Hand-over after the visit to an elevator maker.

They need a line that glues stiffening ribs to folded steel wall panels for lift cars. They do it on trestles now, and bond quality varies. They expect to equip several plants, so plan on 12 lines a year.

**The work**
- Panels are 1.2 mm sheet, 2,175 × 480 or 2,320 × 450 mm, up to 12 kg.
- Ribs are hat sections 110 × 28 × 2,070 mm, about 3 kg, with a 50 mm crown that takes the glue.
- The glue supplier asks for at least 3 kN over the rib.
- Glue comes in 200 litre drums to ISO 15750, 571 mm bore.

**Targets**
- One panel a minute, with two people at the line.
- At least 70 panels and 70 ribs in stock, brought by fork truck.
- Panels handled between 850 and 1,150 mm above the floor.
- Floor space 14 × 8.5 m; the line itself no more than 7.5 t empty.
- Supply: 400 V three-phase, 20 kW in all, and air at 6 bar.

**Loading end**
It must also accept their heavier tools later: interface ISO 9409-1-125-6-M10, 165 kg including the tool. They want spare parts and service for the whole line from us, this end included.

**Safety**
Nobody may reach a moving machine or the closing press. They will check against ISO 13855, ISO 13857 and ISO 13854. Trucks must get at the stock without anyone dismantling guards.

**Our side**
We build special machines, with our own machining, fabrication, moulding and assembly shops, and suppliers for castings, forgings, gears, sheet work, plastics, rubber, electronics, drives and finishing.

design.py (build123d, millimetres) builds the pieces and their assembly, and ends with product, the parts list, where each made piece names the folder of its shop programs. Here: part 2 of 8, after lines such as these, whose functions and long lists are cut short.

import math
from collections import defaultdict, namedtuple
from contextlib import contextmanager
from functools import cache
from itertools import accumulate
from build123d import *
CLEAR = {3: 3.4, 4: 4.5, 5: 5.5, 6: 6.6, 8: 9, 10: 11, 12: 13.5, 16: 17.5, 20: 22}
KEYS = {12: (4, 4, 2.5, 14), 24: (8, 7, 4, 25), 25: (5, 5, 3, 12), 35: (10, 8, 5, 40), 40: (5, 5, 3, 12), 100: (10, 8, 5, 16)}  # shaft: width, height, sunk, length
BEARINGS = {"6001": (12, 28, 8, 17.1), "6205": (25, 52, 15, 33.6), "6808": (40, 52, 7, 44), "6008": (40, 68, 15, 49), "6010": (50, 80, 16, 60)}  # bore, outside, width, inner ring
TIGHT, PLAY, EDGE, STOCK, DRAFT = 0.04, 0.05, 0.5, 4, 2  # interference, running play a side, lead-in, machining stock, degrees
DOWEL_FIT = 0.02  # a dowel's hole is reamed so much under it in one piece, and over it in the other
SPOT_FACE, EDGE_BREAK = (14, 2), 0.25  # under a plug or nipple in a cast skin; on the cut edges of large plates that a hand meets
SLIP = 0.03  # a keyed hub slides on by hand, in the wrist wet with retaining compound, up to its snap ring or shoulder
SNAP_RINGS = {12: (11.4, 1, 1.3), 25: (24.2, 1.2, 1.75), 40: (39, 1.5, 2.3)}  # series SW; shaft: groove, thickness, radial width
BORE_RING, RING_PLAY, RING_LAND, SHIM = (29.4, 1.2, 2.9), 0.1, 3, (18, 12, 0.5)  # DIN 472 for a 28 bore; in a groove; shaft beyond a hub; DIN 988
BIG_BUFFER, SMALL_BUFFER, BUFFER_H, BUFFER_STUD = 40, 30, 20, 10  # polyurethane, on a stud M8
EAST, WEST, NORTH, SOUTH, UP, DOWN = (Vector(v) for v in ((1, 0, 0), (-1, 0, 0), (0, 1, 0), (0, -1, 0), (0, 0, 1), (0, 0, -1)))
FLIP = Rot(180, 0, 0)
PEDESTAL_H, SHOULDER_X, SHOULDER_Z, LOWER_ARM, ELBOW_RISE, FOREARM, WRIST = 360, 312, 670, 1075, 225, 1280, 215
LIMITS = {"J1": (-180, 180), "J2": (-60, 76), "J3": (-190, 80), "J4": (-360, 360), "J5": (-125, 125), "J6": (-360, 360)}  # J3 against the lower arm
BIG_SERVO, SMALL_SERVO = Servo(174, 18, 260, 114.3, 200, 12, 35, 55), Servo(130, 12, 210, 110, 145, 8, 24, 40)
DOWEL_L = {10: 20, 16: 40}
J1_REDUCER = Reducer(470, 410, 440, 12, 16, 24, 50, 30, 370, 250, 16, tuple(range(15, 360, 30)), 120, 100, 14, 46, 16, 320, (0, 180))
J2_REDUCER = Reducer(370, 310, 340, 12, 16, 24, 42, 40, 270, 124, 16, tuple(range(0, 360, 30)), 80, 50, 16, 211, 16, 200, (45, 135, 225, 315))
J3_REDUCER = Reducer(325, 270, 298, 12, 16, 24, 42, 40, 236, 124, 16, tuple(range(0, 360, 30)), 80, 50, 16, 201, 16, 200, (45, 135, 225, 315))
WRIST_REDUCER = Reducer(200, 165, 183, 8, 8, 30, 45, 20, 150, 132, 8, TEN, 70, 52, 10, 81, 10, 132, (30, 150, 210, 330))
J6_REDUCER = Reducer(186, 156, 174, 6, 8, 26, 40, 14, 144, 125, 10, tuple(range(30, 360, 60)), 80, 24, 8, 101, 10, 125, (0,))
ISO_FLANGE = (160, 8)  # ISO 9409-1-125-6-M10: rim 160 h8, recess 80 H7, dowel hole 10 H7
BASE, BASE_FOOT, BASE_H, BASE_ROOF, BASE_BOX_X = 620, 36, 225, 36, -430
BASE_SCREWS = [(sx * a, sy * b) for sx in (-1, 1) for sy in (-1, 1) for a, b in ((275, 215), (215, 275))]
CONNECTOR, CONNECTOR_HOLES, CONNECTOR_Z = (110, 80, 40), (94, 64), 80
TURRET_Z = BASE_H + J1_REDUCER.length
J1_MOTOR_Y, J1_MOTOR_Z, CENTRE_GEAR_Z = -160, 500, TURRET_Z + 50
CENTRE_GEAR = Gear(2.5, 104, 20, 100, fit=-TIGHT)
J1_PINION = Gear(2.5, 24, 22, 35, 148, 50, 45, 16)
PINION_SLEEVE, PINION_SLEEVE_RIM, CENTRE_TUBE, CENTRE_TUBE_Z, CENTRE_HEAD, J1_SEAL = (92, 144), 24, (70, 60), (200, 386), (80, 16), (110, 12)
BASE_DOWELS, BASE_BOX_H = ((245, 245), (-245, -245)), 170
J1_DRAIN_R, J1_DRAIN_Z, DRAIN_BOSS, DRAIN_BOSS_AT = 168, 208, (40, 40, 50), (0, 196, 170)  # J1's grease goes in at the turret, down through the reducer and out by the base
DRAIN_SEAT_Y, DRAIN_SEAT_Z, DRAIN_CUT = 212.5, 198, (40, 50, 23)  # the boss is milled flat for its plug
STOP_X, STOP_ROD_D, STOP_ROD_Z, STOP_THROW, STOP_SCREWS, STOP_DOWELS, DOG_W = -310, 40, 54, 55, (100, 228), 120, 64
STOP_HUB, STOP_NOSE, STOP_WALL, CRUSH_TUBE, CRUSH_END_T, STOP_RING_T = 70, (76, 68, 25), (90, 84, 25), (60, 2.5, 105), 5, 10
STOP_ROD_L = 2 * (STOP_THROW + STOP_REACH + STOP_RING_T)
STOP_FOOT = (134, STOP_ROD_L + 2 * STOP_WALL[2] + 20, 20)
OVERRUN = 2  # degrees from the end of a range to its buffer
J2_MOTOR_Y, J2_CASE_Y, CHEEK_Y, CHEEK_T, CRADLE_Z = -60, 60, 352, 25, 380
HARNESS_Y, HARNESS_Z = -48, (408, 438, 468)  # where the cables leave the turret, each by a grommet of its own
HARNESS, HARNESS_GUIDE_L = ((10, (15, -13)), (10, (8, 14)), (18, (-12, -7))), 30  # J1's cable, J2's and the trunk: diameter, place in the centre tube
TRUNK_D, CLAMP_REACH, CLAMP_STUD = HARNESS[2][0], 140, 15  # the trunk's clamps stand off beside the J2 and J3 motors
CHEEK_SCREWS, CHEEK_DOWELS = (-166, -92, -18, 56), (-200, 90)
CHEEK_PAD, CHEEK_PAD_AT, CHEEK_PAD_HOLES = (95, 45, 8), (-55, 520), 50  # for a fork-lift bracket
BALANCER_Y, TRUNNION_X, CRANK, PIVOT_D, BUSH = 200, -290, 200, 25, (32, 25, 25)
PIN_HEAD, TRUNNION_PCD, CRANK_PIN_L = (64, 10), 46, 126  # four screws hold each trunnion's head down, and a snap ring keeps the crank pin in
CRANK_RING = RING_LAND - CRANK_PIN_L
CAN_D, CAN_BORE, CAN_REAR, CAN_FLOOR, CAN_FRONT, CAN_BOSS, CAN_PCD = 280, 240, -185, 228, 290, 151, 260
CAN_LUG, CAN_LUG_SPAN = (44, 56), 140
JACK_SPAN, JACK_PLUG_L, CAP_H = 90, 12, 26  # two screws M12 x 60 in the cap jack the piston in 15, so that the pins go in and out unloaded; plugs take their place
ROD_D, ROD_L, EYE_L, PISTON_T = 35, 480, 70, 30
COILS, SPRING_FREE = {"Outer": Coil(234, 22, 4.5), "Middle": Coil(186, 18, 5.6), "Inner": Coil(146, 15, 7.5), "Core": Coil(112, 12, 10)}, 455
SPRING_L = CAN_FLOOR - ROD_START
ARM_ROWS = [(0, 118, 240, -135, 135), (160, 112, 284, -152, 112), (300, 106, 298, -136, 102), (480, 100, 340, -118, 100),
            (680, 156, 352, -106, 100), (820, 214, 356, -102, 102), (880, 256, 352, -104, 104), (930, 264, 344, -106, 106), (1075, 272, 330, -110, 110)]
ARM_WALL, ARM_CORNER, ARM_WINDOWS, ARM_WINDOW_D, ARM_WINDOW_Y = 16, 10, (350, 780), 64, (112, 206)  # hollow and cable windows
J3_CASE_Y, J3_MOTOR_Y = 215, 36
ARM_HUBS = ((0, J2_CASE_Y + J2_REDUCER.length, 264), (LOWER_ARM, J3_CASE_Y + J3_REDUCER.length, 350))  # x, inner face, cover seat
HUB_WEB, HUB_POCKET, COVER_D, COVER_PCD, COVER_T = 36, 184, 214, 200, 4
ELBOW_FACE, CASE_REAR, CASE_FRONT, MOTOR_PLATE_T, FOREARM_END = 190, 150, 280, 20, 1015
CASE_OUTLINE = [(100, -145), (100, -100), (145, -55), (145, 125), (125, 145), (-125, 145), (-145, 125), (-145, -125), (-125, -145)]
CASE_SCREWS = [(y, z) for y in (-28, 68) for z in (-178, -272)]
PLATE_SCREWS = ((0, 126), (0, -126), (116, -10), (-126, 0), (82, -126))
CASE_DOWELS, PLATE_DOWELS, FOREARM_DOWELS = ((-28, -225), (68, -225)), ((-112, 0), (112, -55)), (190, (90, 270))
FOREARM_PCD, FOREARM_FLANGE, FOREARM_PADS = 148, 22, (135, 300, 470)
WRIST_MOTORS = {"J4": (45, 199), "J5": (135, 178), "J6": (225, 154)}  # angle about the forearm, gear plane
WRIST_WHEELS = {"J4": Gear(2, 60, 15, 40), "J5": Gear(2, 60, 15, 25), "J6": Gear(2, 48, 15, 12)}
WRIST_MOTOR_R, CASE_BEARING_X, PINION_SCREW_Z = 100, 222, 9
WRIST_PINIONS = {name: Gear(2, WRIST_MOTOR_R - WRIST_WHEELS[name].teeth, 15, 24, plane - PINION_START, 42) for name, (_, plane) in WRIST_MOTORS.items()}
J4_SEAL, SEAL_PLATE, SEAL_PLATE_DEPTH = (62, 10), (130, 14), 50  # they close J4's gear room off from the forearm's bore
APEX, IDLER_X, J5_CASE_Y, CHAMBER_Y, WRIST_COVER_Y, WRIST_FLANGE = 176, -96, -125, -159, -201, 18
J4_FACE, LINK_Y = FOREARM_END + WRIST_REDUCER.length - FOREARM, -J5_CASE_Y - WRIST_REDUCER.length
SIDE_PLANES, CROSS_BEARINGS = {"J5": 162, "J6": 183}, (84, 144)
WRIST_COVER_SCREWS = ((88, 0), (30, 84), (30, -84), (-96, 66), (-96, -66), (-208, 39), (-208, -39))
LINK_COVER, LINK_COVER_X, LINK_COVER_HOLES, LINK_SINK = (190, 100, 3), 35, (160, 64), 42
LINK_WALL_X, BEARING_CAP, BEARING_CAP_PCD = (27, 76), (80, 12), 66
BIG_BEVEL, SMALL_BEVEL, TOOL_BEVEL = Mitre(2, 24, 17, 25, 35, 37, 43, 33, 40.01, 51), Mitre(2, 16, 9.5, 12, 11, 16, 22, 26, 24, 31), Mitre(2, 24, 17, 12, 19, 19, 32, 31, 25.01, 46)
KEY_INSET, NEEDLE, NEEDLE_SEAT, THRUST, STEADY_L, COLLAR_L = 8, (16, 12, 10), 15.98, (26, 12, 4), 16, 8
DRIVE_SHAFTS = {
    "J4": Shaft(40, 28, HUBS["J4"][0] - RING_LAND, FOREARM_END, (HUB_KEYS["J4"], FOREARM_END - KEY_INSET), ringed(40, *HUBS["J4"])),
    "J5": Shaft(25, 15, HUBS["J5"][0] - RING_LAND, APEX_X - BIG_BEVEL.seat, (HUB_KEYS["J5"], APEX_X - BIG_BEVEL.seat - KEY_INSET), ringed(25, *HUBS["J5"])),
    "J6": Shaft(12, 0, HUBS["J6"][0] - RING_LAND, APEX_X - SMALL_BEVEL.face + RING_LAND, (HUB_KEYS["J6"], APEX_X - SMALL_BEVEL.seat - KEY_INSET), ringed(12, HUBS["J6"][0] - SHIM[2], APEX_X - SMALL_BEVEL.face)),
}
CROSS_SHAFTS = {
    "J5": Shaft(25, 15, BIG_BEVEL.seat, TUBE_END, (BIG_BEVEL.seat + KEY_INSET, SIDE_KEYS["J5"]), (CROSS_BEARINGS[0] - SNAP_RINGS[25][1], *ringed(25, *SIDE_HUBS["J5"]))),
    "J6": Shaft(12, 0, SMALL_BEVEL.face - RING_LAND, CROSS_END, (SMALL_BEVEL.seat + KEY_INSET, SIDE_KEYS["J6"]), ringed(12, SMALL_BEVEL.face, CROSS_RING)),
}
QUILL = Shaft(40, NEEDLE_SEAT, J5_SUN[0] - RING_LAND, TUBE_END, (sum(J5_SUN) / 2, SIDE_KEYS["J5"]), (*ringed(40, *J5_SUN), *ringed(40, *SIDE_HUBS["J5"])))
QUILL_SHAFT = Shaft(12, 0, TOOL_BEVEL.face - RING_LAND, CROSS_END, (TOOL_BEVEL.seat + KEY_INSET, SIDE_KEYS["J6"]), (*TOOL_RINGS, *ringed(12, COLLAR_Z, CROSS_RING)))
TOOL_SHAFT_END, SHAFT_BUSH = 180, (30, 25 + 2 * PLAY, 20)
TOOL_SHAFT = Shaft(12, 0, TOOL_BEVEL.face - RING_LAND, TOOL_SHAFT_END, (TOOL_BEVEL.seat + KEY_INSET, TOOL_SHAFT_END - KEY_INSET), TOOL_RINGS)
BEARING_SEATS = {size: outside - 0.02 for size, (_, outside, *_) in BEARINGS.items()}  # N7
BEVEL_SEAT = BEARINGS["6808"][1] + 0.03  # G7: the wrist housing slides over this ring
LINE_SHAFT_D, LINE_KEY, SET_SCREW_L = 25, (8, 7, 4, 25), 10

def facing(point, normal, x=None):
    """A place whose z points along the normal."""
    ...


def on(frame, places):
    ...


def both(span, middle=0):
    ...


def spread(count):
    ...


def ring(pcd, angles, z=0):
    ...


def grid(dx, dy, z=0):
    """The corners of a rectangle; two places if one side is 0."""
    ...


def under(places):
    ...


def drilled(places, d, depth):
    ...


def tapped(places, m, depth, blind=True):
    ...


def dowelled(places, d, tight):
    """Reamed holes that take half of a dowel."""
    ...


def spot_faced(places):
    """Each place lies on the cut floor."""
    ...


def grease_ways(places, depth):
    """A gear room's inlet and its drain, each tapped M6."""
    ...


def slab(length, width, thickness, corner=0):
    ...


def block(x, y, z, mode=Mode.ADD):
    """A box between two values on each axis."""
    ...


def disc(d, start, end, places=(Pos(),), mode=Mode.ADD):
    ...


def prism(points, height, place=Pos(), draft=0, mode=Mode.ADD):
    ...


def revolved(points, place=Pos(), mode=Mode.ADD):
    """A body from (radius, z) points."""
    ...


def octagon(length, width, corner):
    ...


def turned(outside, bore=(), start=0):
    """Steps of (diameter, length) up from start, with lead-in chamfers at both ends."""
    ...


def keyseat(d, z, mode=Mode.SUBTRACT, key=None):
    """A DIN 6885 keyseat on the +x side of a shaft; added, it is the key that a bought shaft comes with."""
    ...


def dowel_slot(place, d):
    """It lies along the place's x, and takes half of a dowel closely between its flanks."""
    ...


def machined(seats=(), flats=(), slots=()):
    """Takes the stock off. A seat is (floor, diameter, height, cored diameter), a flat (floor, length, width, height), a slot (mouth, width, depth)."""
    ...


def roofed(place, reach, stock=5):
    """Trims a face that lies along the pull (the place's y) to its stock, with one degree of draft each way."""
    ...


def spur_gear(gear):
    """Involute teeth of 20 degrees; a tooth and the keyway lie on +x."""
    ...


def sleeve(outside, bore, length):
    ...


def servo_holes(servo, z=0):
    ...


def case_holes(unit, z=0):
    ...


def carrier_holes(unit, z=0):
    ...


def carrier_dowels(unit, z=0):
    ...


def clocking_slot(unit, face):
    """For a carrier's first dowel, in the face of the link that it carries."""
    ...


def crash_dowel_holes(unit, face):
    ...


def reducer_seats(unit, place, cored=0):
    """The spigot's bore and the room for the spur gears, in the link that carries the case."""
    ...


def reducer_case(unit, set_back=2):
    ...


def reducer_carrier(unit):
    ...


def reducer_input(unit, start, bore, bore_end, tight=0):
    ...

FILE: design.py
def make_wrist_reducer_carrier():
    return reducer_carrier(WRIST_REDUCER)


def make_wrist_reducer_input():
    return reducer_input(WRIST_REDUCER, -WRIST_REDUCER.spigot - WRIST_REDUCER.gears, QUILL.d, WRIST_REDUCER.length, -SLIP)


def make_j6_reducer_case():
    return reducer_case(J6_REDUCER, ISO_FLANGE[1] + 1)


def make_j6_reducer_carrier():
    unit, (rim, height) = J6_REDUCER, ISO_FLANGE
    body = reducer_carrier(unit)
    with BuildPart() as carrier:
        add(body)
        turned([(rim - TIGHT, height)], [(unit.carrier - 4, height)], unit.length - height)
        disc(unit.pilot, unit.length - height, unit.length + 4, mode=Mode.SUBTRACT)
        drilled(carrier_dowels(unit, unit.length), unit.dowel, DOWEL_L[unit.dowel] / 2 + 1)  # H7, which grips a dowel m6
    return carrier.part


def make_j6_reducer_input():
    return reducer_input(J6_REDUCER, -J6_REDUCER.spigot - J6_REDUCER.gears, TOOL_SHAFT.d, 7, -SLIP)


# Base

CONNECTOR_AT = Pos(BASE_BOX_X, 0, -STOCK) * Rot(0, DRAFT, 0) * facing((0, 0, CONNECTOR_Z), WEST)
J1_SEAL_AT, STOP_AT = Pos(0, 0, BASE_H - 6 - J1_SEAL[1]), Pos(STOP_X, 0, BASE_BOX_H)
J1_DRAIN = facing((0, DRAIN_SEAT_Y, J1_DRAIN_Z), NORTH)
BASE_FLATS = [(FLIP * Pos(-60, 0), BASE + 130, BASE + 10, STOCK + 1), (Pos(0, 0, BASE_H), 440, 440, STOCK + 1), (Pos(0, DRAIN_SEAT_Y + DRAIN_CUT[1] / 2, DRAIN_SEAT_Z), *DRAIN_CUT)]
BASE_SEATS = [(Pos(0, 0, BASE_H - BASE_ROOF) * FLIP, 290, STOCK + 1, 90), (Pos(0, 0, BASE_H - 6), J1_REDUCER.pilot, 6, 90), (J1_SEAL_AT, *J1_SEAL, 90)]
BASE_SLOTS = [clocking_slot(J1_REDUCER, Pos(0, 0, BASE_H)), dowel_slot(facing(BASE_DOWELS[1], DOWN, Vector(BASE_DOWELS[0])), 16)]


def base_casting():
    half, notch = BASE / 2 - 4, 180
    corner = [(half, notch - 15), (half - 15, notch), (notch + 30, notch), (notch, notch + 30), (notch, half - 15), (notch - 15, half)]
    with BuildPart() as base:
        prism(octagon(BASE, BASE, 45), BASE_FOOT + 2 * STOCK, Pos(0, 0, -STOCK), DRAFT)
        prism([tuple((Rot(0, 0, turn) * Pos(x, y)).position)[:2] for turn in range(0, 360, 90) for x, y in corner], 90, Pos(0, 0, BASE_FOOT), DRAFT)
        revolved([(0, 60), (252, 60), (248, 150), (232, 180), (212, 196), (208, BASE_H + STOCK), (0, BASE_H + STOCK)])
        prism(octagon(280, 310, 20), BASE_BOX_H + STOCK, Pos(BASE_BOX_X + 140, 0, -STOCK), DRAFT)  # connector box
        for place in ring(500, (0, 90, 270), BASE_FOOT + 80):  # ribs at the neck
            prism(octagon(80, 70, 6), 28, place, DRAFT)
        prism(octagon(*DRAIN_BOSS[:2], 6), DRAIN_BOSS[2], Pos(*DRAIN_BOSS_AT), DRAFT)
    return base.part


def base_cores():
    roof = BASE_H - BASE_ROOF - STOCK
    with BuildPart() as core:
        revolved([(0, -50), (222, -50), (228, -STOCK), (220, 135), (180, roof), (52, roof), (48, BASE_H + 30), (0, BASE_H + 30)])
        prism(octagon(280, 260, 20), 146, Pos(BASE_BOX_X + 164, 0, -STOCK), DRAFT)
        for size in ((560, 300), (300, 560)):
            prism(octagon(*size, 20), 106, Pos(0, 0, -STOCK), DRAFT)
    return [core.part]


def make_base():
    casting, cores = base_casting(), base_cores()
    with BuildPart() as base:
        cored(casting, cores)
        drilled(on(CONNECTOR_AT, grid(30, 0)), 24, 30)
        machined(BASE_SEATS, BASE_FLATS, BASE_SLOTS)
        feet = [Pos(x, y, BASE_FOOT + STOCK) for x, y in BASE_SCREWS]
        drilled(feet, 36, STOCK)
        drilled(feet, CLEAR[20], BASE_FOOT + STOCK)
        drilled(carrier_holes(J1_REDUCER, BASE_H), CLEAR[16], BASE_ROOF)
        crash_dowel_holes(J1_REDUCER, Pos(0, 0, BASE_H))
        dowelled([Pos(*BASE_DOWELS[0]) * FLIP], 16, tight=False)
        tapped(on(STOP_AT, grid(*STOP_SCREWS)), 16, 30, blind=False)
        dowelled(on(STOP_AT, grid(0, STOP_DOWELS)), 16, tight=True)
        drilled([Pos(0, J1_DRAIN_R, BASE_H)], CLEAR[8], BASE_H - J1_DRAIN_Z + 6)
        grease_ways([J1_DRAIN], 44)
        tapped(on(CONNECTOR_AT, grid(*CONNECTOR_HOLES)), 5, 9)
    return base.part


def make_base_connector():
    length, width, height = CONNECTOR
    with BuildPart() as connector:
        slab(length, width, 5, 6)
        slab(length - 28, width - 28, height, 8)
        block((-32, 32), (-16, 16), (0, height - 8), Mode.SUBTRACT)
        drilled(grid(*CONNECTOR_HOLES, 5), CLEAR[5], 5)
    return connector.part


def shaft_seal(shaft, outside, width):
    r, lip = (outside + TIGHT) / 2, shaft / 2
    with BuildPart() as seal:
        revolved([(lip + 2, 0), (r, 0), (r, width), (r - 3, width), (r - 3, 3), (lip + 4, 3), (lip + 4, width - 2), (lip, width - 2), (lip, width - 4)])
    return seal.part


def make_j1_seal():
    return shaft_seal(CENTRE_TUBE[0], *J1_SEAL)


def make_stop_foot():
    thickness = STOP_FOOT[2]
    with BuildPart() as foot:
        slab(*STOP_FOOT, 20)
        drilled(grid(*STOP_SCREWS, thickness), CLEAR[16], thickness)
        drilled(grid(0, STOP_DOWELS, thickness), 16 + DOWEL_FIT, thickness)
    return foot.part


def make_stop_wall():
    width, height, thickness = STOP_WALL
    with BuildPart() as wall:
        block(both(width), (-STOP_ROD_Z, height - STOP_ROD_Z), (0, thickness))
        chamfer(wall.edges().filter_by(Axis.Z).group_by(Axis.Y)[-1], 18)
        drilled([Pos(0, 0, thickness)], CLEAR[20], thickness)
    return wall.part


def make_stop_rod():
    with BuildPart() as rod:
        disc(STOP_ROD_D, 0, STOP_ROD_L)
        tapped([FLIP, Pos(0, 0, STOP_ROD_L)], 20, 38)
    return rod.part


def make_stop_hub():
    with BuildPart() as hub:
        turned([(CRUSH_TUBE[0], STOP_HUB)], [(STOP_ROD_D + 0.3, STOP_HUB)], -STOP_HUB / 2)
    return hub.part


def make_stop_nose():
    """The dog strikes its top; its lower edge runs over the foot and keeps it upright."""
    width, height, thickness = STOP_NOSE
    with BuildPart() as nose:
        block(both(width), (1 - STOP_ROD_Z, height), (0, thickness))
        drilled([Pos(0, 0, thickness)], CRUSH_TUBE[0] + PLAY, thickness)
    return nose.part


def make_crush_tube():
    d, wall, length = CRUSH_TUBE
    return sleeve(d, d - 2 * wall, length)


def make_crush_tube_end():
    return sleeve(CRUSH_TUBE[0], STOP_ROD_D + 1, CRUSH_END_T)


def make_buffer_ring():
    return sleeve(CRUSH_TUBE[0], STOP_ROD_D + 2, STOP_RING_T)


# Turret

def left(x, y, z):
    """A place that looks to the robot's left, drawn in x and -z."""
    return facing((x, y, z), NORTH)


def right(x, y, z):
    """A place that looks to the robot's right, drawn in x and z."""
    return facing((x, y, z), SOUTH)


def mirrored(points):
    return [(x, -y) for x, y in reversed(points)]


def cored(outer, cores):
    add(outer)
    for core in cores:
        add(core, mode=Mode.SUBTRACT)


J1_CASE_AT, J1_MOTOR_AT = Pos(0, 0, TURRET_Z) * FLIP, Pos(0, J1_MOTOR_Y, J1_MOTOR_Z)
J2_CASE_AT, J2_MOTOR_AT = left(SHOULDER_X, J2_CASE_Y, SHOULDER_Z), right(SHOULDER_X, J2_MOTOR_Y, SHOULDER_Z)
WEB_Y, MOTOR_BOSS_Y = -20, -254
LONG_TRUNNION_AT, TRUNNION_SCREWS = right(TRUNNION_X, WEB_Y + SPOT_FACE[1], SHOULDER_Z), ring(TRUNNION_PCD, spread(4))
TURRET_FLATS = [(left(-55, CHEEK_Y, CRADLE_Z), 360, 80, STOCK + 1)]
TURRET_SEATS = [
    (J1_CASE_AT, 540, 7, 380), reducer_seats(J1_REDUCER, J1_CASE_AT, True)[0], (J1_MOTOR_AT, 240, 8, 80),
    (J1_MOTOR_AT * Pos(0, 0, -4 - PINION_SLEEVE_RIM), BIG_SERVO.pilot, 4 + PINION_SLEEVE_RIM, 80), (Pos(0, 0, CENTRE_TUBE_Z[1]) * FLIP, *CENTRE_HEAD, 68),
    (J2_CASE_AT, 410, STOCK + 1, 280), reducer_seats(J2_REDUCER, J2_CASE_AT, True)[0], (left(TRUNNION_X, BALANCER_Y - CAN_BOSS - 0.5, SHOULDER_Z), 70, 6, 0),
    (J2_MOTOR_AT, 250, STOCK + 1, 80), (J2_MOTOR_AT * Pos(0, 0, -8), BIG_SERVO.pilot, 8, 80), (LONG_TRUNNION_AT, PIN_HEAD[0] + 2, SPOT_FACE[1] + 1, 0),
]
TURRET_WEB = [(-195, 330), (195, 330), (400, 475), (490, 560), (520, 680), (480, 800), (390, 875), (280, 890), (120, 800), (-290, 745), (-345, 715), (-360, 660), (-330, 560)]
WEB_RIB, WEB_PADS = [(-240, 734), (140, 785), (140, 806), (-240, 755)], ((-215, 750), (60, 787))  # along its upper edge
J1_DOG, J2_STOP = [(215, 281), (335, 281), (335, 326), (215, 348)], [(-240, -4), (-312, 34.5), (-312, -46), (-240, -30.5)]  # J2's from its axis
J1_INLET, J2_GREASE = right(0, MOTOR_BOSS_Y, 440), on(J2_MOTOR_AT, grid(0, 210))
HARNESS_EXITS = [facing((100, HARNESS_Y, z), EAST) for z in HARNESS_Z]
TURRET_CLAMP = J2_MOTOR_AT * Pos(-40, 106) * Rot(0, 0, 45)


def turret_casting():
    with BuildPart() as turret:
        revolved([(0, TURRET_Z - 10), (265, TURRET_Z - 10), (265, 294), (261, 298), (261, 312), (256, 318), (210, 364), (0, 400)])
        roofed(J1_CASE_AT, 270, 5.8)
        prism(TURRET_WEB, -WEB_Y, right(0, 0, 0), DRAFT)
        prism(mirrored(TURRET_WEB), 20, left(0, 0, 0), DRAFT)
        for points, reach in ((WEB_RIB, 32), *(([(x + u, z + v) for u, v in octagon(56, 30, 4)], 38) for x, z in WEB_PADS)):
            prism(points, -WEB_Y, right(0, 0, 0), DRAFT)
            prism(mirrored(points), reach, left(0, 0, 0), DRAFT)
        revolved([(0, J2_MOTOR_Y - STOCK), (135, J2_MOTOR_Y - STOCK), (186, -28), (196, 0), (192, J2_CASE_Y + STOCK), (0, J2_CASE_Y + STOCK)], left(SHOULDER_X, 0, SHOULDER_Z))
        revolved([(0, 0), (28, 0), (26, 53), (0, 53)], left(TRUNNION_X, 0, SHOULDER_Z))
        prism(octagon(70, 150, 14), 54, left(SHOULDER_X, 0, SHOULDER_Z) * Rot(0, 0, 28) * Pos(0, -225), DRAFT)  # lug for the mastering fixture
        prism(mirrored(J2_STOP), 122, left(SHOULDER_X, 0, SHOULDER_Z), 1.2)
        prism(J1_DOG, DOG_W / 2, right(0, 0, 0), DRAFT)
        prism(mirrored(J1_DOG), DOG_W / 2, left(0, 0, 0), DRAFT)
        prism(octagon(196, 190, 6), -MOTOR_BOSS_Y, right(0, 0, J1_MOTOR_Z - 88), 1.2)  # motor boss
        prism(octagon(350, 56, 8), CHEEK_Y + STOCK, left(-55, 0, CRADLE_Z), 1.1)  # cradle under the balancer
    return turret.part


def turret_cores():
    with BuildPart() as chamber:
        revolved([(0, TURRET_Z - 100), (197, TURRET_Z - 40), (198, 340), (192, 350), (110, 356), (36, 372), (36, 470), (0, 490)])  # gear chamber, and the cable way above the centre tube
        revolved([(0, -165), (62, -160), (76, -130), (76, -50), (48, -30), (48, 20), (0, 20)], J1_MOTOR_AT)
        block((-40, 66), (-68, -22), (392, 484))
        prism(octagon(130, 50, 4), 220, right(0, 0, J1_MOTOR_Z + 29), DRAFT)  # print, drawn to the web
        block((-80, 80), (WEB_Y, 10), (J1_MOTOR_Z, J1_MOTOR_Z + 70), Mode.SUBTRACT)
    with BuildPart() as shoulder:
        revolved([(0, -100), (45, -100), (48, -26), (120, -26), (151, 0), (151, J2_CASE_Y + STOCK), (148, 110), (0, 110)], left(SHOULDER_X, 0, SHOULDER_Z))
    return [chamber.part, shoulder.part]


def make_turret():
    casting, cores = turret_casting(), turret_cores()
    with BuildPart() as turret:
        cored(casting, cores)
        machined(TURRET_SEATS, TURRET_FLATS)
        tapped(on(J1_CASE_AT, case_holes(J1_REDUCER)) + on(J2_CASE_AT, case_holes(J2_REDUCER)), 12, 25)
        tapped(on(J1_MOTOR_AT, servo_holes(BIG_SERVO)) + on(J2_MOTOR_AT, servo_holes(BIG_SERVO)), 12, 25)
        tapped([left(x, CHEEK_Y, CRADLE_Z) for x in CHEEK_SCREWS], 16, 42)
        drilled([left(TRUNNION_X, 60, SHOULDER_Z)], PIVOT_D, 110)
        tapped(on(LONG_TRUNNION_AT, TRUNNION_SCREWS), 8, 17)
        drilled(HARNESS_EXITS, 24, 40)
        dowelled([left(x, CHEEK_Y, CRADLE_Z) for x in CHEEK_DOWELS], 16, tight=True)
        grease_ways([J1_INLET, *J2_GREASE], 40)
        tapped([TURRET_CLAMP], 10, CLAMP_STUD + 2)
    return turret.part


def make_balancer_cheek():
    with BuildPart() as cheek:
        with BuildSketch() as outline:
            Polygon((-215, 345), (130, 345), (130, 545), (-320, 750), (-365, 620), align=None)
            fillet(outline.vertices(), 40)
        extrude(amount=CHEEK_T)
        drilled([Pos(x, CRADLE_Z, CHEEK_T) for x in CHEEK_SCREWS], CLEAR[16], CHEEK_T)
        drilled([Pos(x, CRADLE_Z, CHEEK_T) for x in CHEEK_DOWELS], 16 + DOWEL_FIT, CHEEK_T)
        drilled([Pos(TRUNNION_X, SHOULDER_Z, CHEEK_T)], PIVOT_D, CHEEK_T)
        tapped(on(Pos(TRUNNION_X, SHOULDER_Z, CHEEK_T), TRUNNION_SCREWS), 8, CHEEK_T, blind=False)
        tapped(on(Pos(*CHEEK_PAD_AT), grid(CHEEK_PAD_HOLES, 0, CHEEK_T)), 12, CHEEK_T, blind=False)
    return cheek.part


def make_cheek_pad():
    length, width, thickness = CHEEK_PAD
    with BuildPart() as pad:
        with BuildSketch():
            SlotOverall(length, width)
        extrude(amount=thickness)
        drilled(grid(CHEEK_PAD_HOLES, 0, thickness), CLEAR[12], thickness)
    return pad.part


def make_centre_gear():
    return spur_gear(CENTRE_GEAR)


def make_j1_pinion():
    return spur_gear(J1_PINION)


def make_pinion_sleeve():
    """It carries the J1 pinion's bearing, close above the teeth."""
    (d, length), (_, outside, width, _) = PINION_SLEEVE, BEARINGS["6010"]
    with BuildPart() as part:
        turned([(d, length - PINION_SLEEVE_RIM), (BIG_SERVO.pilot + TIGHT, PINION_SLEEVE_RIM)], [(outside - 0.02, width + 4), (outside + 2, length - width - 4)], -length)
    return part.part


def make_centre_tube():
    """It turns with the turret, and parts the cables from the gears and their grease."""
    (d, bore), (bottom, top), (head, height) = CENTRE_TUBE, CENTRE_TUBE_Z, CENTRE_HEAD
    with BuildPart() as part:
        turned([(d, top - bottom - height), (head + TIGHT, height)], [(bore, top - bottom)], bottom)
    return part.part


def make_harness_grommet():
    return sleeve(24 + TIGHT, 19, 32)


def make_harness_guide():
    """It grips the three cables at the foot of the centre tube, so that they turn with the turret from there up."""
    with BuildPart() as guide:
        turned([(CENTRE_TUBE[1] + TIGHT, HARNESS_GUIDE_L)])
        for d, place in HARNESS:
            drilled([Pos(*place, HARNESS_GUIDE_L)], d, HARNESS_GUIDE_L)
    return guide.part


def make_harness_clamp():
    eye = facing((0, 0, CLAMP_REACH), EAST)
    with BuildPart() as clamp:
        with BuildSketch():
            RegularPolygon(8.5, 6, major_radius=False)
        extrude(amount=CLAMP_REACH)
        disc(10, -CLAMP_STUD, 0)
        disc(TRUNK_D + 12, -12, 12, [eye])
        disc(TRUNK_D, -12, 12, [eye], Mode.SUBTRACT)
    return clamp.part


# Lower arm

def arm_loft(rows, wall=0):
    """The arm's faceted body, or the room inside its wall; both halves lean in from the parting."""
    with BuildPart(mode=Mode.PRIVATE) as body:
        for x, y0, y1, z0, z1 in rows:
            half, side = (y1 - y0) / 2 - wall, []
            for high, way in ((z1 - wall, 1), (z0 + wall, -1)):
                y = half - abs(high) * math.tan(math.radians(DRAFT))
                side.append([(y - ARM_CORNER, high), (y, high - way * ARM_CORNER)][::way])
            side = [*side[0], (half, 0), *side[1]]
            with BuildSketch(Plane((x, (y0 + y1) / 2, 0), NORTH, EAST)):
                Polygon(*side[::-1], *[(-y, z) for y, z in side], align=None)
        loft(ruled=True)
    return body.part


ARM_SEATS = [seat for (x, inner, outer), rim, reach in zip(ARM_HUBS, (384, 384), (8, 14)) for seat in (
    (right(x, inner, 0), rim, reach, 0), (right(x, inner + 6, 0), J2_REDUCER.pilot, 6, 0),
    (left(x, outer, 0), COVER_D + 4, 6, HUB_POCKET))]
ARM_SLOTS = [clocking_slot(unit, right(x, inner, 0)) for (x, inner, _), unit in zip(ARM_HUBS, (J2_REDUCER, J3_REDUCER))]
J3_STOP, J3_STOP_X, J3_STOP_Y = (46, 90, 80), LOWER_ARM - 218, 217
J2_BUFFERS, J3_BUFFERS = [Pos(262, 92, 96), Pos(-270, 100)], [Pos(J3_STOP_X, 195, -J3_STOP[2]) * FLIP, Pos(J3_STOP_X, 195)]


@cache
def lower_arm_casting():
    (_, foot, foot_out), (_, head, head_out) = ARM_HUBS
    with BuildPart() as arm:
        revolved([(0, foot - 10), (185, foot - 10), (185, foot + 22), (158, foot + 34), (154, foot_out - 22), (146, foot_out - 10), (108, foot_out + 8), (0, foot_out + 8)], left(0, 0, 0))
        revolved([(0, head - 10), (162, head - 10), (162, head_out - 20), (152, head_out - 8), (108, head_out + 8), (0, head_out + 8)], left(LOWER_ARM, 0, 0))
        for x, inner, outer in ARM_HUBS:
            roofed(right(x, inner, 0), 190)
            roofed(left(x, outer, 0), 190, STOCK)
        add(arm_loft(ARM_ROWS))
        prism(octagon(46, 56, 4), 96, Pos(262, 94), DRAFT)  # stop dog
        for x, y, length, width, height in ((-190, 119, 130, 36, 86), (-267, 108, 56, 62, 90)):  # dog for the forward stop
            prism(octagon(length, width, 4), height, Pos(x, y) * FLIP, DRAFT)
        prism(octagon(*J3_STOP[:2], 4), J3_STOP[2], Pos(J3_STOP_X, J3_STOP_Y) * FLIP, DRAFT)
        for y in (BALANCER_Y - 42, BALANCER_Y + 42):  # clevis for the balancer's rod
            for z, length, width in ((0, 200, 44), (120, 180, 39), (CRANK, 92, 35), (CRANK + 28, 64, 33), (CRANK + 42, 24, 32)):
                with BuildSketch(Plane.XY.offset(z)), Locations((0, y)):
                    Rectangle(length, width)
            loft(ruled=True)
    return arm.part


@cache
def lower_arm_cores():
    with BuildPart() as hollow:
        add(arm_loft(ARM_ROWS[1:-1], ARM_WALL))
        for x in ARM_WINDOWS:
            revolved([(0, 25), (ARM_WINDOW_D / 2, 40), (ARM_WINDOW_D / 2, 240), (0, 240)], left(x, 0, 0))
    pockets = []
    for x, inner, outer in ARM_HUBS:
        with BuildPart() as pocket:
            floor, mouth = inner + HUB_WEB + STOCK, HUB_POCKET / 2
            revolved([(0, floor), (122, floor), (130, floor + 8), (130, outer - 32), (mouth, outer - 24), (mouth, outer + 60), (0, outer + 90)], left(x, 0, 0))
        pockets.append(pocket.part)
    return [hollow.part, *pockets]


def make_lower_arm():
    casting, cores = lower_arm_casting(), lower_arm_cores()
    with BuildPart() as arm:
        cored(casting, cores)
        machined(ARM_SEATS, slots=ARM_SLOTS)
        for (x, inner, outer), unit in zip(ARM_HUBS, (J2_REDUCER, J3_REDUCER)):
            heads = on(left(x, inner + HUB_WEB + STOCK, 0), carrier_holes(unit))
            drilled(heads, 28, STOCK)
            drilled(heads, CLEAR[16], HUB_WEB + STOCK)
            crash_dowel_holes(unit, right(x, inner, 0))
            tapped(on(left(x, outer, 0), ring(COVER_PCD, spread(4))), 6, 12)
        drilled([left(0, BALANCER_Y + 70, CRANK)], PIVOT_D, 140)
        tapped(J2_BUFFERS + J3_BUFFERS, 8, 14)
    return arm.part


HUB_PLUG = Pos(65, 0, COVER_T)


def make_hub_cover():
    with BuildPart() as cover:
        disc(COVER_D, 0, COVER_T)
        drilled(ring(COVER_PCD, spread(4), COVER_T), CLEAR[6], COVER_T)
        tapped([HUB_PLUG], 8, COVER_T, blind=False)
    return cover.part


def make_window_grommet():
    """Both its mouths flare, and its waist grips the trunk."""
    r, grip = (ARM_WINDOW_D + TIGHT) / 2, TRUNK_D / 2
    with BuildPart() as grommet:
        half = [(r, 22), (grip + 12, 22), (grip + 3, 14), (grip, 5)]
        revolved(half + mirrored(half))
    return grommet.part


# Balancer: z runs from the trunnions to the rod's eye

CAN_SIDES = [left(0, CAN_BOSS, 0), right(0, -CAN_BOSS, 0)]
CAN_FLATS = [(Pos(0, 0, CAN_REAR) * FLIP, 300, 300, 5), (Pos(0, 0, CAN_FRONT), 140, 140, 7)]
CAN_SEATS = [(Pos(0, 0, CAN_REAR + 8) * FLIP, CAN_BORE + 6, 8, CAN_BORE - 6), (Pos(0, 0, CAN_FRONT - 30), 44, 30, 0), (Pos(0, 0, CAN_FLOOR + 24), 38, 12, 0),
             *((side, 84, 8, 0) for side in CAN_SIDES), *((side * Pos(0, 0, -BUSH[2]), BUSH[0], BUSH[2], 0) for side in CAN_SIDES)]


def can_casting():
    r = CAN_D / 2
    with BuildPart() as can:
        revolved([(0, CAN_REAR - 8), (r + 2, CAN_REAR - 8), (r + 2, CAN_REAR + 30), (r, CAN_REAR + 36), (r, 184), (r + 6, 194), (r + 6, 218), (r - 14, 244), (56, CAN_FRONT + 6), (0, CAN_FRONT + 6)])
        for side in CAN_SIDES:
            revolved([(0, -30), (52, -30), (36, 8), (0, 8)], side)
        for way in (EAST, WEST):  # lugs on the front band
            for y in both(CAN_LUG_SPAN):
                prism(octagon(*CAN_LUG, 6), r - 2, facing((0, y, 206), way), 1.2)
        for place, reach in ((Pos(0, 0, CAN_REAR) * FLIP, 150), (Pos(0, 0, CAN_FRONT), 70), *((side, 45) for side in CAN_SIDES)):
            roofed(place * Rot(0, 0, 90), reach, STOCK)
    return can.part


def can_cores():
    with BuildPart() as core:
        revolved([(0, CAN_REAR - 200), (CAN_BORE / 2, CAN_REAR - 160), (CAN_BORE / 2, CAN_FLOOR), (42, CAN_FLOOR), (32, CAN_FLOOR + 26), (0, CAN_FLOOR + 26)])
    return [core.part]


def make_balancer_can():
    casting, cores = can_casting(), can_cores()
    with BuildPart() as can:
        cored(casting, cores)
        machined(CAN_SEATS, CAN_FLATS)
        tapped(under(ring(CAN_PCD + 4, spread(6), CAN_REAR)), 8, 16)
    return can.part


def make_balancer_cap():
    with BuildPart() as cap:
        turned([(CAN_BORE + 6 - 2 * PLAY, 5), (CAN_D + 4, 12), (205, 8), (165, 6)], start=-5)
        drilled(ring(CAN_PCD + 4, spread(6), 12), CLEAR[8], 12)
        tapped(grid(JACK_SPAN, 0, CAP_H), 12, CAP_H + 5, blind=False)
    return cap.part


def make_jack_plug():
    with BuildPart() as plug:
        turned([(12, JACK_PLUG_L)], start=-JACK_PLUG_L)
        with BuildSketch():
            RegularPolygon(3, 6, major_radius=False)
        extrude(amount=-5, mode=Mode.SUBTRACT)
    return plug.part


def make_balancer_rod():
    with BuildPart() as rod:
        disc(ROD_D, 0, ROD_L)
        tapped([FLIP], 20, 56)
        tapped([Pos(0, 0, ROD_L)], 20, 36)
    return rod.part


def make_balancer_piston():
    with BuildPart() as piston:
        pilot = COILS["Core"].outer - 2 * COILS["Core"].wire - 2
        turned([(CAN_BORE - 8, PISTON_T), (pilot, 10)], [(32, PISTON_T - 10), (CLEAR[20], 10), (ROD_D + 0.2, 10)], start=-PISTON_T)
    return piston.part


def coil_spring(coil):
    return sleeve(coil.outer, coil.outer - 2 * coil.wire, SPRING_L)


def make_outer_balancer_spring():
    return coil_spring(COILS["Outer"])


def make_middle_balancer_spring():
    return coil_spring(COILS["Middle"])

def make_inner_balancer_spring():
    return coil_spring(COILS["Inner"])


def make_core_balancer_spring():
    return coil_spring(COILS["Core"])


def make_rod_end():
    eye = left(0, 0, EYE_L)
    with BuildPart() as end:
        disc(20, -30, 0)
        disc(30, 0, EYE_L - 20)
        disc(64, -16, 16, [eye])
        disc(34, -23.5, 23.5, [eye])
        disc(PIVOT_D, -24, 24, [eye], Mode.SUBTRACT)
    return end.part


def make_trunnion_bush():
    return sleeve(*BUSH)


def make_rod_bush():
    return sleeve(44, ROD_D + 2 * PLAY, 30)


def make_shaft_bush():
    return sleeve(*SHAFT_BUSH)


def headed_pin(length, journal):
    """Tight under its head, and a running fit beyond."""
    with BuildPart() as part:
        turned([(PIVOT_D - PLAY, journal), (PIVOT_D + TIGHT, length - journal), PIN_HEAD], start=-length)
    return part.part


def trunnion(length):
    blank = headed_pin(length, 24)
    with BuildPart() as part:
        add(blank)
        drilled(on(Pos(0, 0, PIN_HEAD[1]), TRUNNION_SCREWS), CLEAR[8], PIN_HEAD[1])
    return part.part


def make_long_trunnion():
    return trunnion(90)


def make_short_trunnion():
    return trunnion(49)


CRANK_GROOVE = (SNAP_RINGS[PIVOT_D][0], *both(SNAP_RINGS[PIVOT_D][1] + RING_PLAY, CRANK_RING + SNAP_RINGS[PIVOT_D][1] / 2))


def crank_pin_blank():
    return headed_pin(CRANK_PIN_L, 90)


def make_crank_pin():
    blank = crank_pin_blank()
    with BuildPart() as part:
        add(blank)
        grooved([CRANK_GROOVE])
    return part.part


# Elbow

J3_CASE_AT, J3_MOTOR_AT = left(0, J3_CASE_Y, 0), right(0, J3_MOTOR_Y, 0)
ELBOW_PARTING = 125
J3_GREASE, CASE_GREASE = [right(x, 110 + SPOT_FACE[1], z) for x, z in ((-122, 0), (0, -122))], [Pos(70, -30) * FLIP, Pos(48, -96) * FLIP]
ELBOW_CLAMP = right(0, 110, 0) * Rot(0, 0, sum(LIMITS["J3"]) / 2 - 90) * Pos(158, 0) * Rot(0, 0, 25)  # toward the lower arm at the middle of J3's range


def along_forearm(x):
    """A place on the forearm's axis, drawn in y and z."""
    return facing((x, 0, ELBOW_RISE), EAST)


ELBOW_FLATS = [(facing((ELBOW_FACE, 22, 0), EAST, UP), 180, 176, 7), (facing((0, J3_MOTOR_Y, 0), SOUTH, UP), 210, 196, STOCK + 1)]
ELBOW_SEATS = [(J3_CASE_AT, 352, STOCK + 1, 240), reducer_seats(J3_REDUCER, J3_CASE_AT, True)[0], (J3_MOTOR_AT * Pos(0, 0, -8), BIG_SERVO.pilot, 8, 80)]


def elbow_casting():
    with BuildPart() as elbow:
        revolved([(0, 110), (176, 110), (185, ELBOW_PARTING), (183, 180), (174, 188), (172, J3_CASE_Y + STOCK), (0, J3_CASE_Y + STOCK)], left(0, 0, 0))
        prism(octagon(196, 196, 18), ELBOW_PARTING - J3_MOTOR_Y + STOCK, right(0, ELBOW_PARTING, 0), DRAFT)  # motor boss
        for z in (-52, 48):  # ribs
            prism(octagon(80, 30, 4), 80, right(120, ELBOW_PARTING, z), DRAFT)
        prism(octagon(52, 158, 5), 185, right(ELBOW_FACE - 21, ELBOW_PARTING, -3), 1.1)  # seat of the gear case
        for limit, face, side in zip(LIMITS["J3"][::-1], J3_BUFFERS, (-1, 1)):  # stop dogs
            arm = Rot(0, -90 - limit + side * OVERRUN, 0)
            prism(octagon(110, 36, 4), 88, arm * left(-185, ELBOW_PARTING, face.position.Z + side * (BUFFER_H + 18)), 1.2)
    return elbow.part


def elbow_cores():
    with BuildPart() as core:
        revolved([(0, 0), (45, 0), (48, 60), (78, 72), (78, 132), (140, 138), (140, 168), (131, 178), (131, J3_CASE_Y + STOCK), (128, 260), (0, 260)], left(0, 0, 0))
    return [core.part]


def make_elbow():
    casting, cores = elbow_casting(), elbow_cores()
    with BuildPart() as elbow:
        cored(casting, cores)
        machined(ELBOW_SEATS, ELBOW_FLATS)
        tapped(on(J3_CASE_AT, case_holes(J3_REDUCER)) + on(J3_MOTOR_AT, servo_holes(BIG_SERVO)), 12, 25)
        tapped([along_forearm(ELBOW_FACE) * Pos(y, z) for y, z in CASE_SCREWS], 16, 26)
        dowelled([along_forearm(ELBOW_FACE) * Pos(y, z) for y, z in CASE_DOWELS], 10, tight=True)
        spot_faced(J3_GREASE)
        grease_ways(J3_GREASE, 32)
        tapped([ELBOW_CLAMP], 10, CLAMP_STUD + 2)
    return elbow.part


# The gear case is bolted to the elbow so that its motor face can be reached
CASE_L, CASE_STEP = CASE_FRONT - CASE_REAR, ELBOW_FACE - CASE_REAR
WRIST_MOTOR_PLACES = {name: Rot(0, 0, angle) * Pos(WRIST_MOTOR_R, 0) * Rot(0, 0, -angle) for name, (angle, _) in WRIST_MOTORS.items()}
CASE_PARTING, CASE_WALL = 88, 102
TOP_RIB, TOP_RIB_SPAN, TOP_RIB_Z = (30, 157), 190, (10, 124)  # width, top
TONGUE_RIBS, TONGUE_RIB_TOP = ((20, 48, -298, -200), (-66, 28, -240, -180)), 126  # each: middle, width, end of its foot, end of its top
CASE_FLATS = [(FLIP, 300, 300, STOCK + 1), (Pos(-10, -232, CASE_STEP) * FLIP, 260, 170, STOCK + 1), (Pos(0, 0, CASE_L), 300, 300, STOCK + 1)]
CASE_SEATS = [(Pos(0, 0, CASE_BEARING_X - CASE_REAR + 15) * FLIP, BEARING_SEATS["6008"], 20, 48), (Pos(0, 0, CASE_L - 44), 60, 44, 48)]
CASE_SLOTS = [dowel_slot(Pos(*CASE_DOWELS[1], CASE_STEP) * FLIP, 10)]


def gear_case_casting():
    tongue = [(100, -135), (-110, -135), (-60, -305), (100, -305)]
    ribs = [[(a, 135), (b, 135), (b, TOP_RIB[1]), (a, TOP_RIB[1])] for a, b in (both(TOP_RIB[0], middle) for middle in both(TOP_RIB_SPAN))]
    with BuildPart() as case:
        for points, front, rear in ((CASE_OUTLINE, CASE_L + STOCK, -STOCK), (tongue, CASE_PARTING + STOCK, CASE_STEP - STOCK), *((rib, *TOP_RIB_Z[::-1]) for rib in ribs)):
            prism(points, front - CASE_PARTING, Pos(0, 0, CASE_PARTING), 1.2)
            prism(mirrored(points), CASE_PARTING - rear, Pos(0, 0, CASE_PARTING) * FLIP, 1.2)
        for middle, width, *ends in TONGUE_RIBS:
            for z, end, lean in zip((CASE_PARTING, TONGUE_RIB_TOP), ends, (0, 4)):
                with BuildSketch(Plane.XY.offset(z)), Locations((middle, end)):
                    Rectangle(width - lean, tongue[0][1] - end, align=(Align.CENTER, Align.MIN))
            loft(ruled=True)
    return case.part


def gear_case_cores():
    with BuildPart() as core:
        for place, r in ((Pos(), 102), (Pos(48, -76), 36), *((place, 54) for place in WRIST_MOTOR_PLACES.values())):
            revolved([(0, -40), (r - 2, -40), (r, -STOCK), (r, 92), (r - 6, 98), (0, 98)], place)
        revolved([(0, 68), (44, 68), (48, 100), (0, 100)], mode=Mode.SUBTRACT)  # bearing boss
        revolved([(0, 60), (26, 60), (26, CASE_L + STOCK), (24, CASE_L + 30), (0, CASE_L + 30)])
    return [core.part]


def make_gear_case():
    casting, cores = gear_case_casting(), gear_case_cores()
    with BuildPart() as case:
        cored(casting, cores)
        machined(CASE_SEATS, CASE_FLATS, CASE_SLOTS)
        heads = [Pos(y, z, CASE_PARTING + STOCK) for y, z in CASE_SCREWS]
        drilled(heads, 28, STOCK)
        drilled(heads, CLEAR[16], CASE_L)
        tapped(under([Pos(y, z) for y, z in PLATE_SCREWS]), 8, 18)
        drilled(under(ring(FOREARM_PCD, spread(8), CASE_WALL - 6)), 23, 6)
        drilled(ring(FOREARM_PCD, spread(8), CASE_L), CLEAR[12], CASE_L - CASE_WALL)
        dowelled([Pos(*CASE_DOWELS[0], CASE_STEP) * FLIP], 10, tight=False)
        dowelled(under([Pos(y, z) for y, z in PLATE_DOWELS]), 10, tight=True)
        dowelled(ring(*FOREARM_DOWELS, CASE_L), 10, tight=True)
    return case.part


def make_motor_plate():
    with BuildPart() as plate:
        prism(CASE_OUTLINE, MOTOR_PLATE_T)
        for place in WRIST_MOTOR_PLACES.values():
            drilled([place * Pos(0, 0, MOTOR_PLATE_T)], SMALL_SERVO.pilot, MOTOR_PLATE_T)
            tapped(on(place, servo_holes(SMALL_SERVO, MOTOR_PLATE_T)), 8, MOTOR_PLATE_T, blind=False)
        drilled(under([Pos(y, z) for y, z in PLATE_SCREWS]), 15, 9)
        drilled(under([Pos(y, z) for y, z in PLATE_SCREWS]), CLEAR[8], MOTOR_PLATE_T)
        drilled(under([Pos(y, z) for y, z in PLATE_DOWELS]), 10 + DOWEL_FIT, MOTOR_PLATE_T)
        tapped(CASE_GREASE, 6, MOTOR_PLATE_T, blind=False)
    return plate.part


FOREARM_L = FOREARM_END - CASE_FRONT
FOREARM_FLATS = [(FLIP, 240, 240, 7), (Pos(0, 0, FOREARM_L), 210, 210, 5)]
FOREARM_SEATS = [*reducer_seats(WRIST_REDUCER, Pos(0, 0, FOREARM_L)), (Pos(0, 0, FOREARM_L - SEAL_PLATE_DEPTH), SEAL_PLATE[0], SEAL_PLATE[1] + 2, 116)]
FOREARM_SLOTS = [dowel_slot(ring(*FOREARM_DOWELS)[1] * FLIP, 10)]
J4_GREASE = [facing(way * (104 - SPOT_FACE[1]) + UP * (FOREARM_L - 27), way) for way in (NORTH, SOUTH)]  # inlet above the gear room and drain below it


def forearm_casting():
    end = FOREARM_L
    with BuildPart() as forearm:
        revolved([(0, -8), (110, -8), (110, FOREARM_FLANGE), (84, FOREARM_FLANGE + 9), (83, 60), (80, 64), (80, 88), (75, 94), (75, end - 85),
                  (84, end - 72), (86, end - 52), (102, end - 40), (102, end + 8), (0, end + 8)])
        roofed(FLIP, 120, STOCK)
        roofed(Pos(0, 0, end), 120, STOCK)
        for z in FOREARM_PADS:  # pads for hose clamps
            prism(octagon(80, 30, 8), 84, facing((0, 0, z), NORTH), DRAFT)
        for place in J4_GREASE:
            prism(octagon(20, 20, 4), 20, place * Pos(0, 0, SPOT_FACE[1] - 20), DRAFT)
    return forearm.part


def forearm_cores():
    with BuildPart() as core:
        revolved([(0, -100), (61, -80), (61, FOREARM_L + 80), (0, FOREARM_L + 100)])
    return [core.part]


def make_forearm():
    casting, cores = forearm_casting(), forearm_cores()
    with BuildPart() as forearm:
        cored(casting, cores)
        machined(FOREARM_SEATS, FOREARM_FLATS, FOREARM_SLOTS)
        tapped(under(ring(FOREARM_PCD, spread(8))), 12, 22)
        dowelled([ring(*FOREARM_DOWELS)[0] * FLIP], 10, tight=False)
        tapped(case_holes(WRIST_REDUCER, FOREARM_L), 8, 18)
        tapped([facing((x, 84, z), NORTH) for z in FOREARM_PADS for x in (-26, 26)], 6, 10)
        spot_faced(J4_GREASE)
        grease_ways(J4_GREASE, 32)
    return forearm.part


def make_seal_plate():
    (d, thickness), (outside, width) = SEAL_PLATE, J4_SEAL
    with BuildPart() as part:
        turned([(d + 2 * TIGHT, thickness)], [(DRIVE_SHAFTS["J4"].d + 10, thickness - width), (outside, width)])
    return part.part


def make_j4_seal():
    return shaft_seal(DRIVE_SHAFTS["J4"].d, *J4_SEAL)


PINION_SCREW = right(0, -SMALL_SERVO.shaft / 2 - SET_SCREW_L, PINION_SCREW_Z)


def wrist_pinion(name):
    wheel = spur_gear(WRIST_PINIONS[name])
    with BuildPart() as pinion:
        add(wheel)
        tapped([PINION_SCREW], 6, SET_SCREW_L + 2, blind=False)
    return pinion.part


def make_j4_pinion():
    return wrist_pinion("J4")


def make_j5_pinion():
    return wrist_pinion("J5")


def make_j6_pinion():
    return wrist_pinion("J6")


def make_j4_gear():
    return spur_gear(WRIST_WHEELS["J4"])


def make_j5_gear():
    return spur_gear(WRIST_WHEELS["J5"])


def make_j6_gear():
    return spur_gear(WRIST_WHEELS["J6"])


def shaft_keys(shaft):
    return [(shaft.d, z - shaft.start, KEYS[shaft.d]) for z in shaft.keys]


def shaft_grooves(shaft):
    """Diameter, start and end of each snap ring's groove."""
    d, thickness, _ = SNAP_RINGS[shaft.d]
    return [(d, *both(thickness + RING_PLAY, z + thickness / 2 - shaft.start)) for z in shaft.rings]


def grooved(grooves):
    for d, start, end in grooves:
        revolved([(d / 2, start), (d, start), (d, end), (d / 2, end)], mode=Mode.SUBTRACT)


def tube_seats(shaft):
    """Diameter and depth of the bearing seat in each end of a tube."""
    return {15: [(NEEDLE_SEAT, NEEDLE[2])], 28: [(SHAFT_BUSH[0], SHAFT_BUSH[2])]}.get(shaft.bore, [])


def keyed_shaft(shaft, tight=0):
    """A shaft or tube with its keyseats and ring grooves; the 25 mm tubes carry the inner shaft in needle bearings."""
    length = shaft.end - shaft.start
    with BuildPart() as part:
        disc(shaft.d + tight, 0, length)
        if shaft.bore:
            disc(shaft.bore, 0, length, mode=Mode.SUBTRACT)
        for d, depth in tube_seats(shaft):
            drilled([FLIP, Pos(0, 0, length)], d, depth)
            drilled([FLIP, Pos(0, 0, length)], round(d) - 0.25, depth + 1)
        for d, z, _ in shaft_keys(shaft):
            keyseat(d, z)
        grooved(shaft_grooves(shaft))
    return part.part


def make_j4_drive_shaft():
    return keyed_shaft(DRIVE_SHAFTS["J4"])


def make_j5_drive_shaft():
    return keyed_shaft(DRIVE_SHAFTS["J5"])


def make_j6_drive_shaft():
    return keyed_shaft(DRIVE_SHAFTS["J6"])


def make_j5_cross_shaft():
    return keyed_shaft(CROSS_SHAFTS["J5"], 0.01)


def make_j6_cross_shaft():
    return keyed_shaft(CROSS_SHAFTS["J6"])


def make_j5_quill():
    return keyed_shaft(QUILL)


def make_j6_quill_shaft():
    return keyed_shaft(QUILL_SHAFT)


def make_j6_input_shaft():
    return keyed_shaft(TOOL_SHAFT)


# Wrist

J5_CASE_AT, J4_FACE_AT = left(0, J5_CASE_Y, 0), facing((J4_FACE, 0, 0), WEST)
CHAMBERS = ((0, 116), (IDLER_X, 100), (-APEX, 84))
WRIST_GREASE, LINK_GREASE = [Pos(-APEX, 24, COVER_T), Pos(0, -40, COVER_T)], on(Pos(-LINK_COVER_X, 0), grid(0, 50, LINK_COVER[2]))
HOUSING_FLATS = [(right(-62, WRIST_COVER_Y, 0), 350, 220, STOCK + 1)]
HOUSING_SEATS = [
    (J4_FACE_AT, 186, 6, 0), (J4_FACE_AT * Pos(0, 0, -5), WRIST_REDUCER.pilot, 5, 0), (facing((-APEX - BIG_BEVEL.shoulder, 0, 0), WEST), BEVEL_SEAT, 6, 0),
    *((right(x, CHAMBER_Y, 0), d, CHAMBER_Y - WRIST_COVER_Y, 0) for x, d in CHAMBERS),
    (right(-APEX, -CROSS_BEARINGS[0], 0), BEARING_SEATS["6205"], -CHAMBER_Y - CROSS_BEARINGS[0], 0),
    (J5_CASE_AT, 216, STOCK + 1, 0), *reducer_seats(WRIST_REDUCER, J5_CASE_AT),
]
HOUSING_SLOTS = [clocking_slot(WRIST_REDUCER, J4_FACE_AT)]


def side_arm_outline():
    with BuildSketch(mode=Mode.PRIVATE) as outline:
        slope = math.asin((105 - 58) / APEX)
        corners = [(x - r * math.sin(slope), r * math.cos(slope)) for x, r in ((0, 105), (-APEX, 58))]
        Polygon(*corners, *mirrored(corners), align=None)
        Circle(105)
        with Locations((-APEX, 0)):
            Circle(58)
    return outline.sketch


def wrist_housing_casting():
    with BuildPart() as housing:
        extrude(right(0, J5_CASE_Y + 8, 0) * side_arm_outline(), J5_CASE_Y - WRIST_COVER_Y + 16, dir=SOUTH)
        revolved([(0, 8), (90, 8), (90, 2 - WRIST_FLANGE), (0, -WRIST_FLANGE - 20)], J4_FACE_AT)
        for place, reach in ((left(-62, J5_CASE_Y, 0), 180), (right(-62, WRIST_COVER_Y, 0), 180), (J4_FACE_AT, 92)):
            roofed(place, reach, STOCK)
        revolved([(0, -130), (52, -130), (52, -112), (42, -92), (42, 20), (32, 42), (0, 50)], left(-APEX, 0, 0))  # bevel box
    return housing.part


def wrist_housing_cores():
    with BuildPart() as core:
        for x, d in CHAMBERS:
            revolved([(0, -CHAMBER_Y + 3), (d / 2 - 3, -CHAMBER_Y + 3), (d / 2 - 3, 270), (0, 290)], right(x, 0, 0))
        revolved([(0, -22), (21, -22), (21, 170), (0, 170)], right(-APEX, 0, 0))
        revolved([(0, -44), (20, -44), (20, 50), (0, 58)], J4_FACE_AT)
        revolved([(0, 55), (66, 75), (66, 154), (50, 154), (50, 170), (0, 170)], right(0, 0, 0))
    return [core.part]


def make_wrist_housing():
    casting, cores = wrist_housing_casting(), wrist_housing_cores()
    with BuildPart() as housing:
        cored(casting, cores)
        machined(HOUSING_SEATS, HOUSING_FLATS, HOUSING_SLOTS)
        for place, d, depth in HOUSING_WAYS:
            drilled([place], d, depth)
        heads = on(facing((J4_FACE + WRIST_FLANGE + 10, 0, 0), EAST), carrier_holes(WRIST_REDUCER))
        drilled(heads, 15, 10)
        drilled(heads, CLEAR[8], WRIST_FLANGE + 10)
        crash_dowel_holes(WRIST_REDUCER, J4_FACE_AT)
        tapped(on(J5_CASE_AT, case_holes(WRIST_REDUCER)), 8, 18)
        tapped([right(x, WRIST_COVER_Y, z) for x, z in WRIST_COVER_SCREWS], 6, 12)
        drilled([right(IDLER_X, CHAMBER_Y, 0)], 12, J5_CASE_Y - CHAMBER_Y)
    return housing.part


HOUSING_WAYS = [(J4_FACE_AT, 50, -J4_FACE - APEX), (right(-APEX, CHAMBER_Y, 0), 50, 26 - CHAMBER_Y)]  # bores that the bevels pass


def make_wrist_cover():
    with BuildPart() as cover:
        extrude(side_arm_outline(), COVER_T, dir=UP)
        drilled([Pos(x, y, COVER_T) for x, y in WRIST_COVER_SCREWS], CLEAR[6], COVER_T)
        tapped(WRIST_GREASE, 6, COVER_T, blind=False)
    return cover.part


J6_CASE_AT = facing((WRIST - J6_REDUCER.length, 0, 0), EAST)
LINK_FLATS = [(J6_CASE_AT, 200, 200, 8), (facing((20, LINK_Y, 0), NORTH, UP), 190, 224, 12)]
LINK_SEATS = [(right(0, -LINK_Y, 0), 176, 18, 0), (right(0, 5 - LINK_Y, 0), WRIST_REDUCER.pilot, 5, 0), (right(0, -LINK_WALL_X[0], 0), BEARING_SEATS["6205"], LINK_Y - 5 - LINK_WALL_X[0], 0),
              *reducer_seats(J6_REDUCER, J6_CASE_AT), (facing((LINK_WALL_X[1], 0, 0), EAST), BEARING_CAP[0] + 4, STOCK + 1, 0),
              (facing((TOOL_BEVEL.shoulder, 0, 0), EAST), BEARING_SEATS["6205"], LINK_WALL_X[1] - TOOL_BEVEL.shoulder, 0), (facing((LINK_WALL_X[0] - 1, 0, 0), EAST), 46, 5, 0)]
LINK_SLOTS = [clocking_slot(WRIST_REDUCER, right(0, -LINK_Y, 0))]


def wrist_link_casting():
    end = WRIST - J6_REDUCER.length
    with BuildPart() as link:
        revolved([(0, -LINK_Y - 8), (84, -LINK_Y - 8), (84, -50), (78, -40), (78, 40), (84, 50), (84, LINK_Y + 8), (0, LINK_Y + 8)], left(0, 0, 0))
        revolved([(0, 0), (70, 0), (76, end - 56), (94, end - 40), (94, end + 8), (0, end + 8)], facing((0, 0, 0), EAST))
        for side in (Pos(70, 45), Pos(70, 45) * FLIP):  # cover pad
            prism(octagon(136, 86, 4), 54, side, DRAFT)
        for place in (right(0, -LINK_Y, 0), J6_CASE_AT):
            roofed(place, 98, STOCK)
        roofed(left(22, LINK_Y, 0), 108, STOCK)
    return link.part


def wrist_link_cores():
    near, far = LINK_WALL_X
    with BuildPart() as hub:
        revolved([(0, 16 - LINK_Y), (21, 16 - LINK_Y), (21, -near - 1), (42, -near - 1), (42, LINK_Y + 70), (0, LINK_Y + 85)], left(0, 0, 0))
        block((near, far), both(72), both(84), Mode.SUBTRACT)  # wall for the tool bevel's bearing
    with BuildPart() as nose:
        revolved([(0, near + 10), (21, near + 10), (21, far + STOCK), (48, far + STOCK), (56, 100), (56, WRIST + 20), (0, WRIST + 38)], facing((0, 0, 0), EAST))
    return [hub.part, nose.part]


def make_wrist_link():
    casting, cores = wrist_link_casting(), wrist_link_cores()
    with BuildPart() as link:
        cored(casting, cores)
        machined(LINK_SEATS, LINK_FLATS, LINK_SLOTS)
        heads = on(left(0, LINK_Y, 0), carrier_holes(WRIST_REDUCER))
        drilled(heads, 15, LINK_SINK)
        drilled(heads, CLEAR[8], 2 * LINK_Y)
        crash_dowel_holes(WRIST_REDUCER, right(0, -LINK_Y, 0))
        tapped(on(J6_CASE_AT, case_holes(J6_REDUCER)), 6, 16)
        tapped(on(facing((LINK_WALL_X[1], 0, 0), EAST), ring(BEARING_CAP_PCD, spread(4))), 5, 11)
        tapped(on(left(LINK_COVER_X, LINK_Y, 0), grid(*LINK_COVER_HOLES)), 5, 11)
    return link.part


def make_link_cover():
    with BuildPart() as cover:
        slab(*LINK_COVER, 24)
        drilled(grid(*LINK_COVER_HOLES, LINK_COVER[2]), CLEAR[5], LINK_COVER[2])
        tapped(LINK_GREASE, 6, LINK_COVER[2], blind=False)
    return cover.part
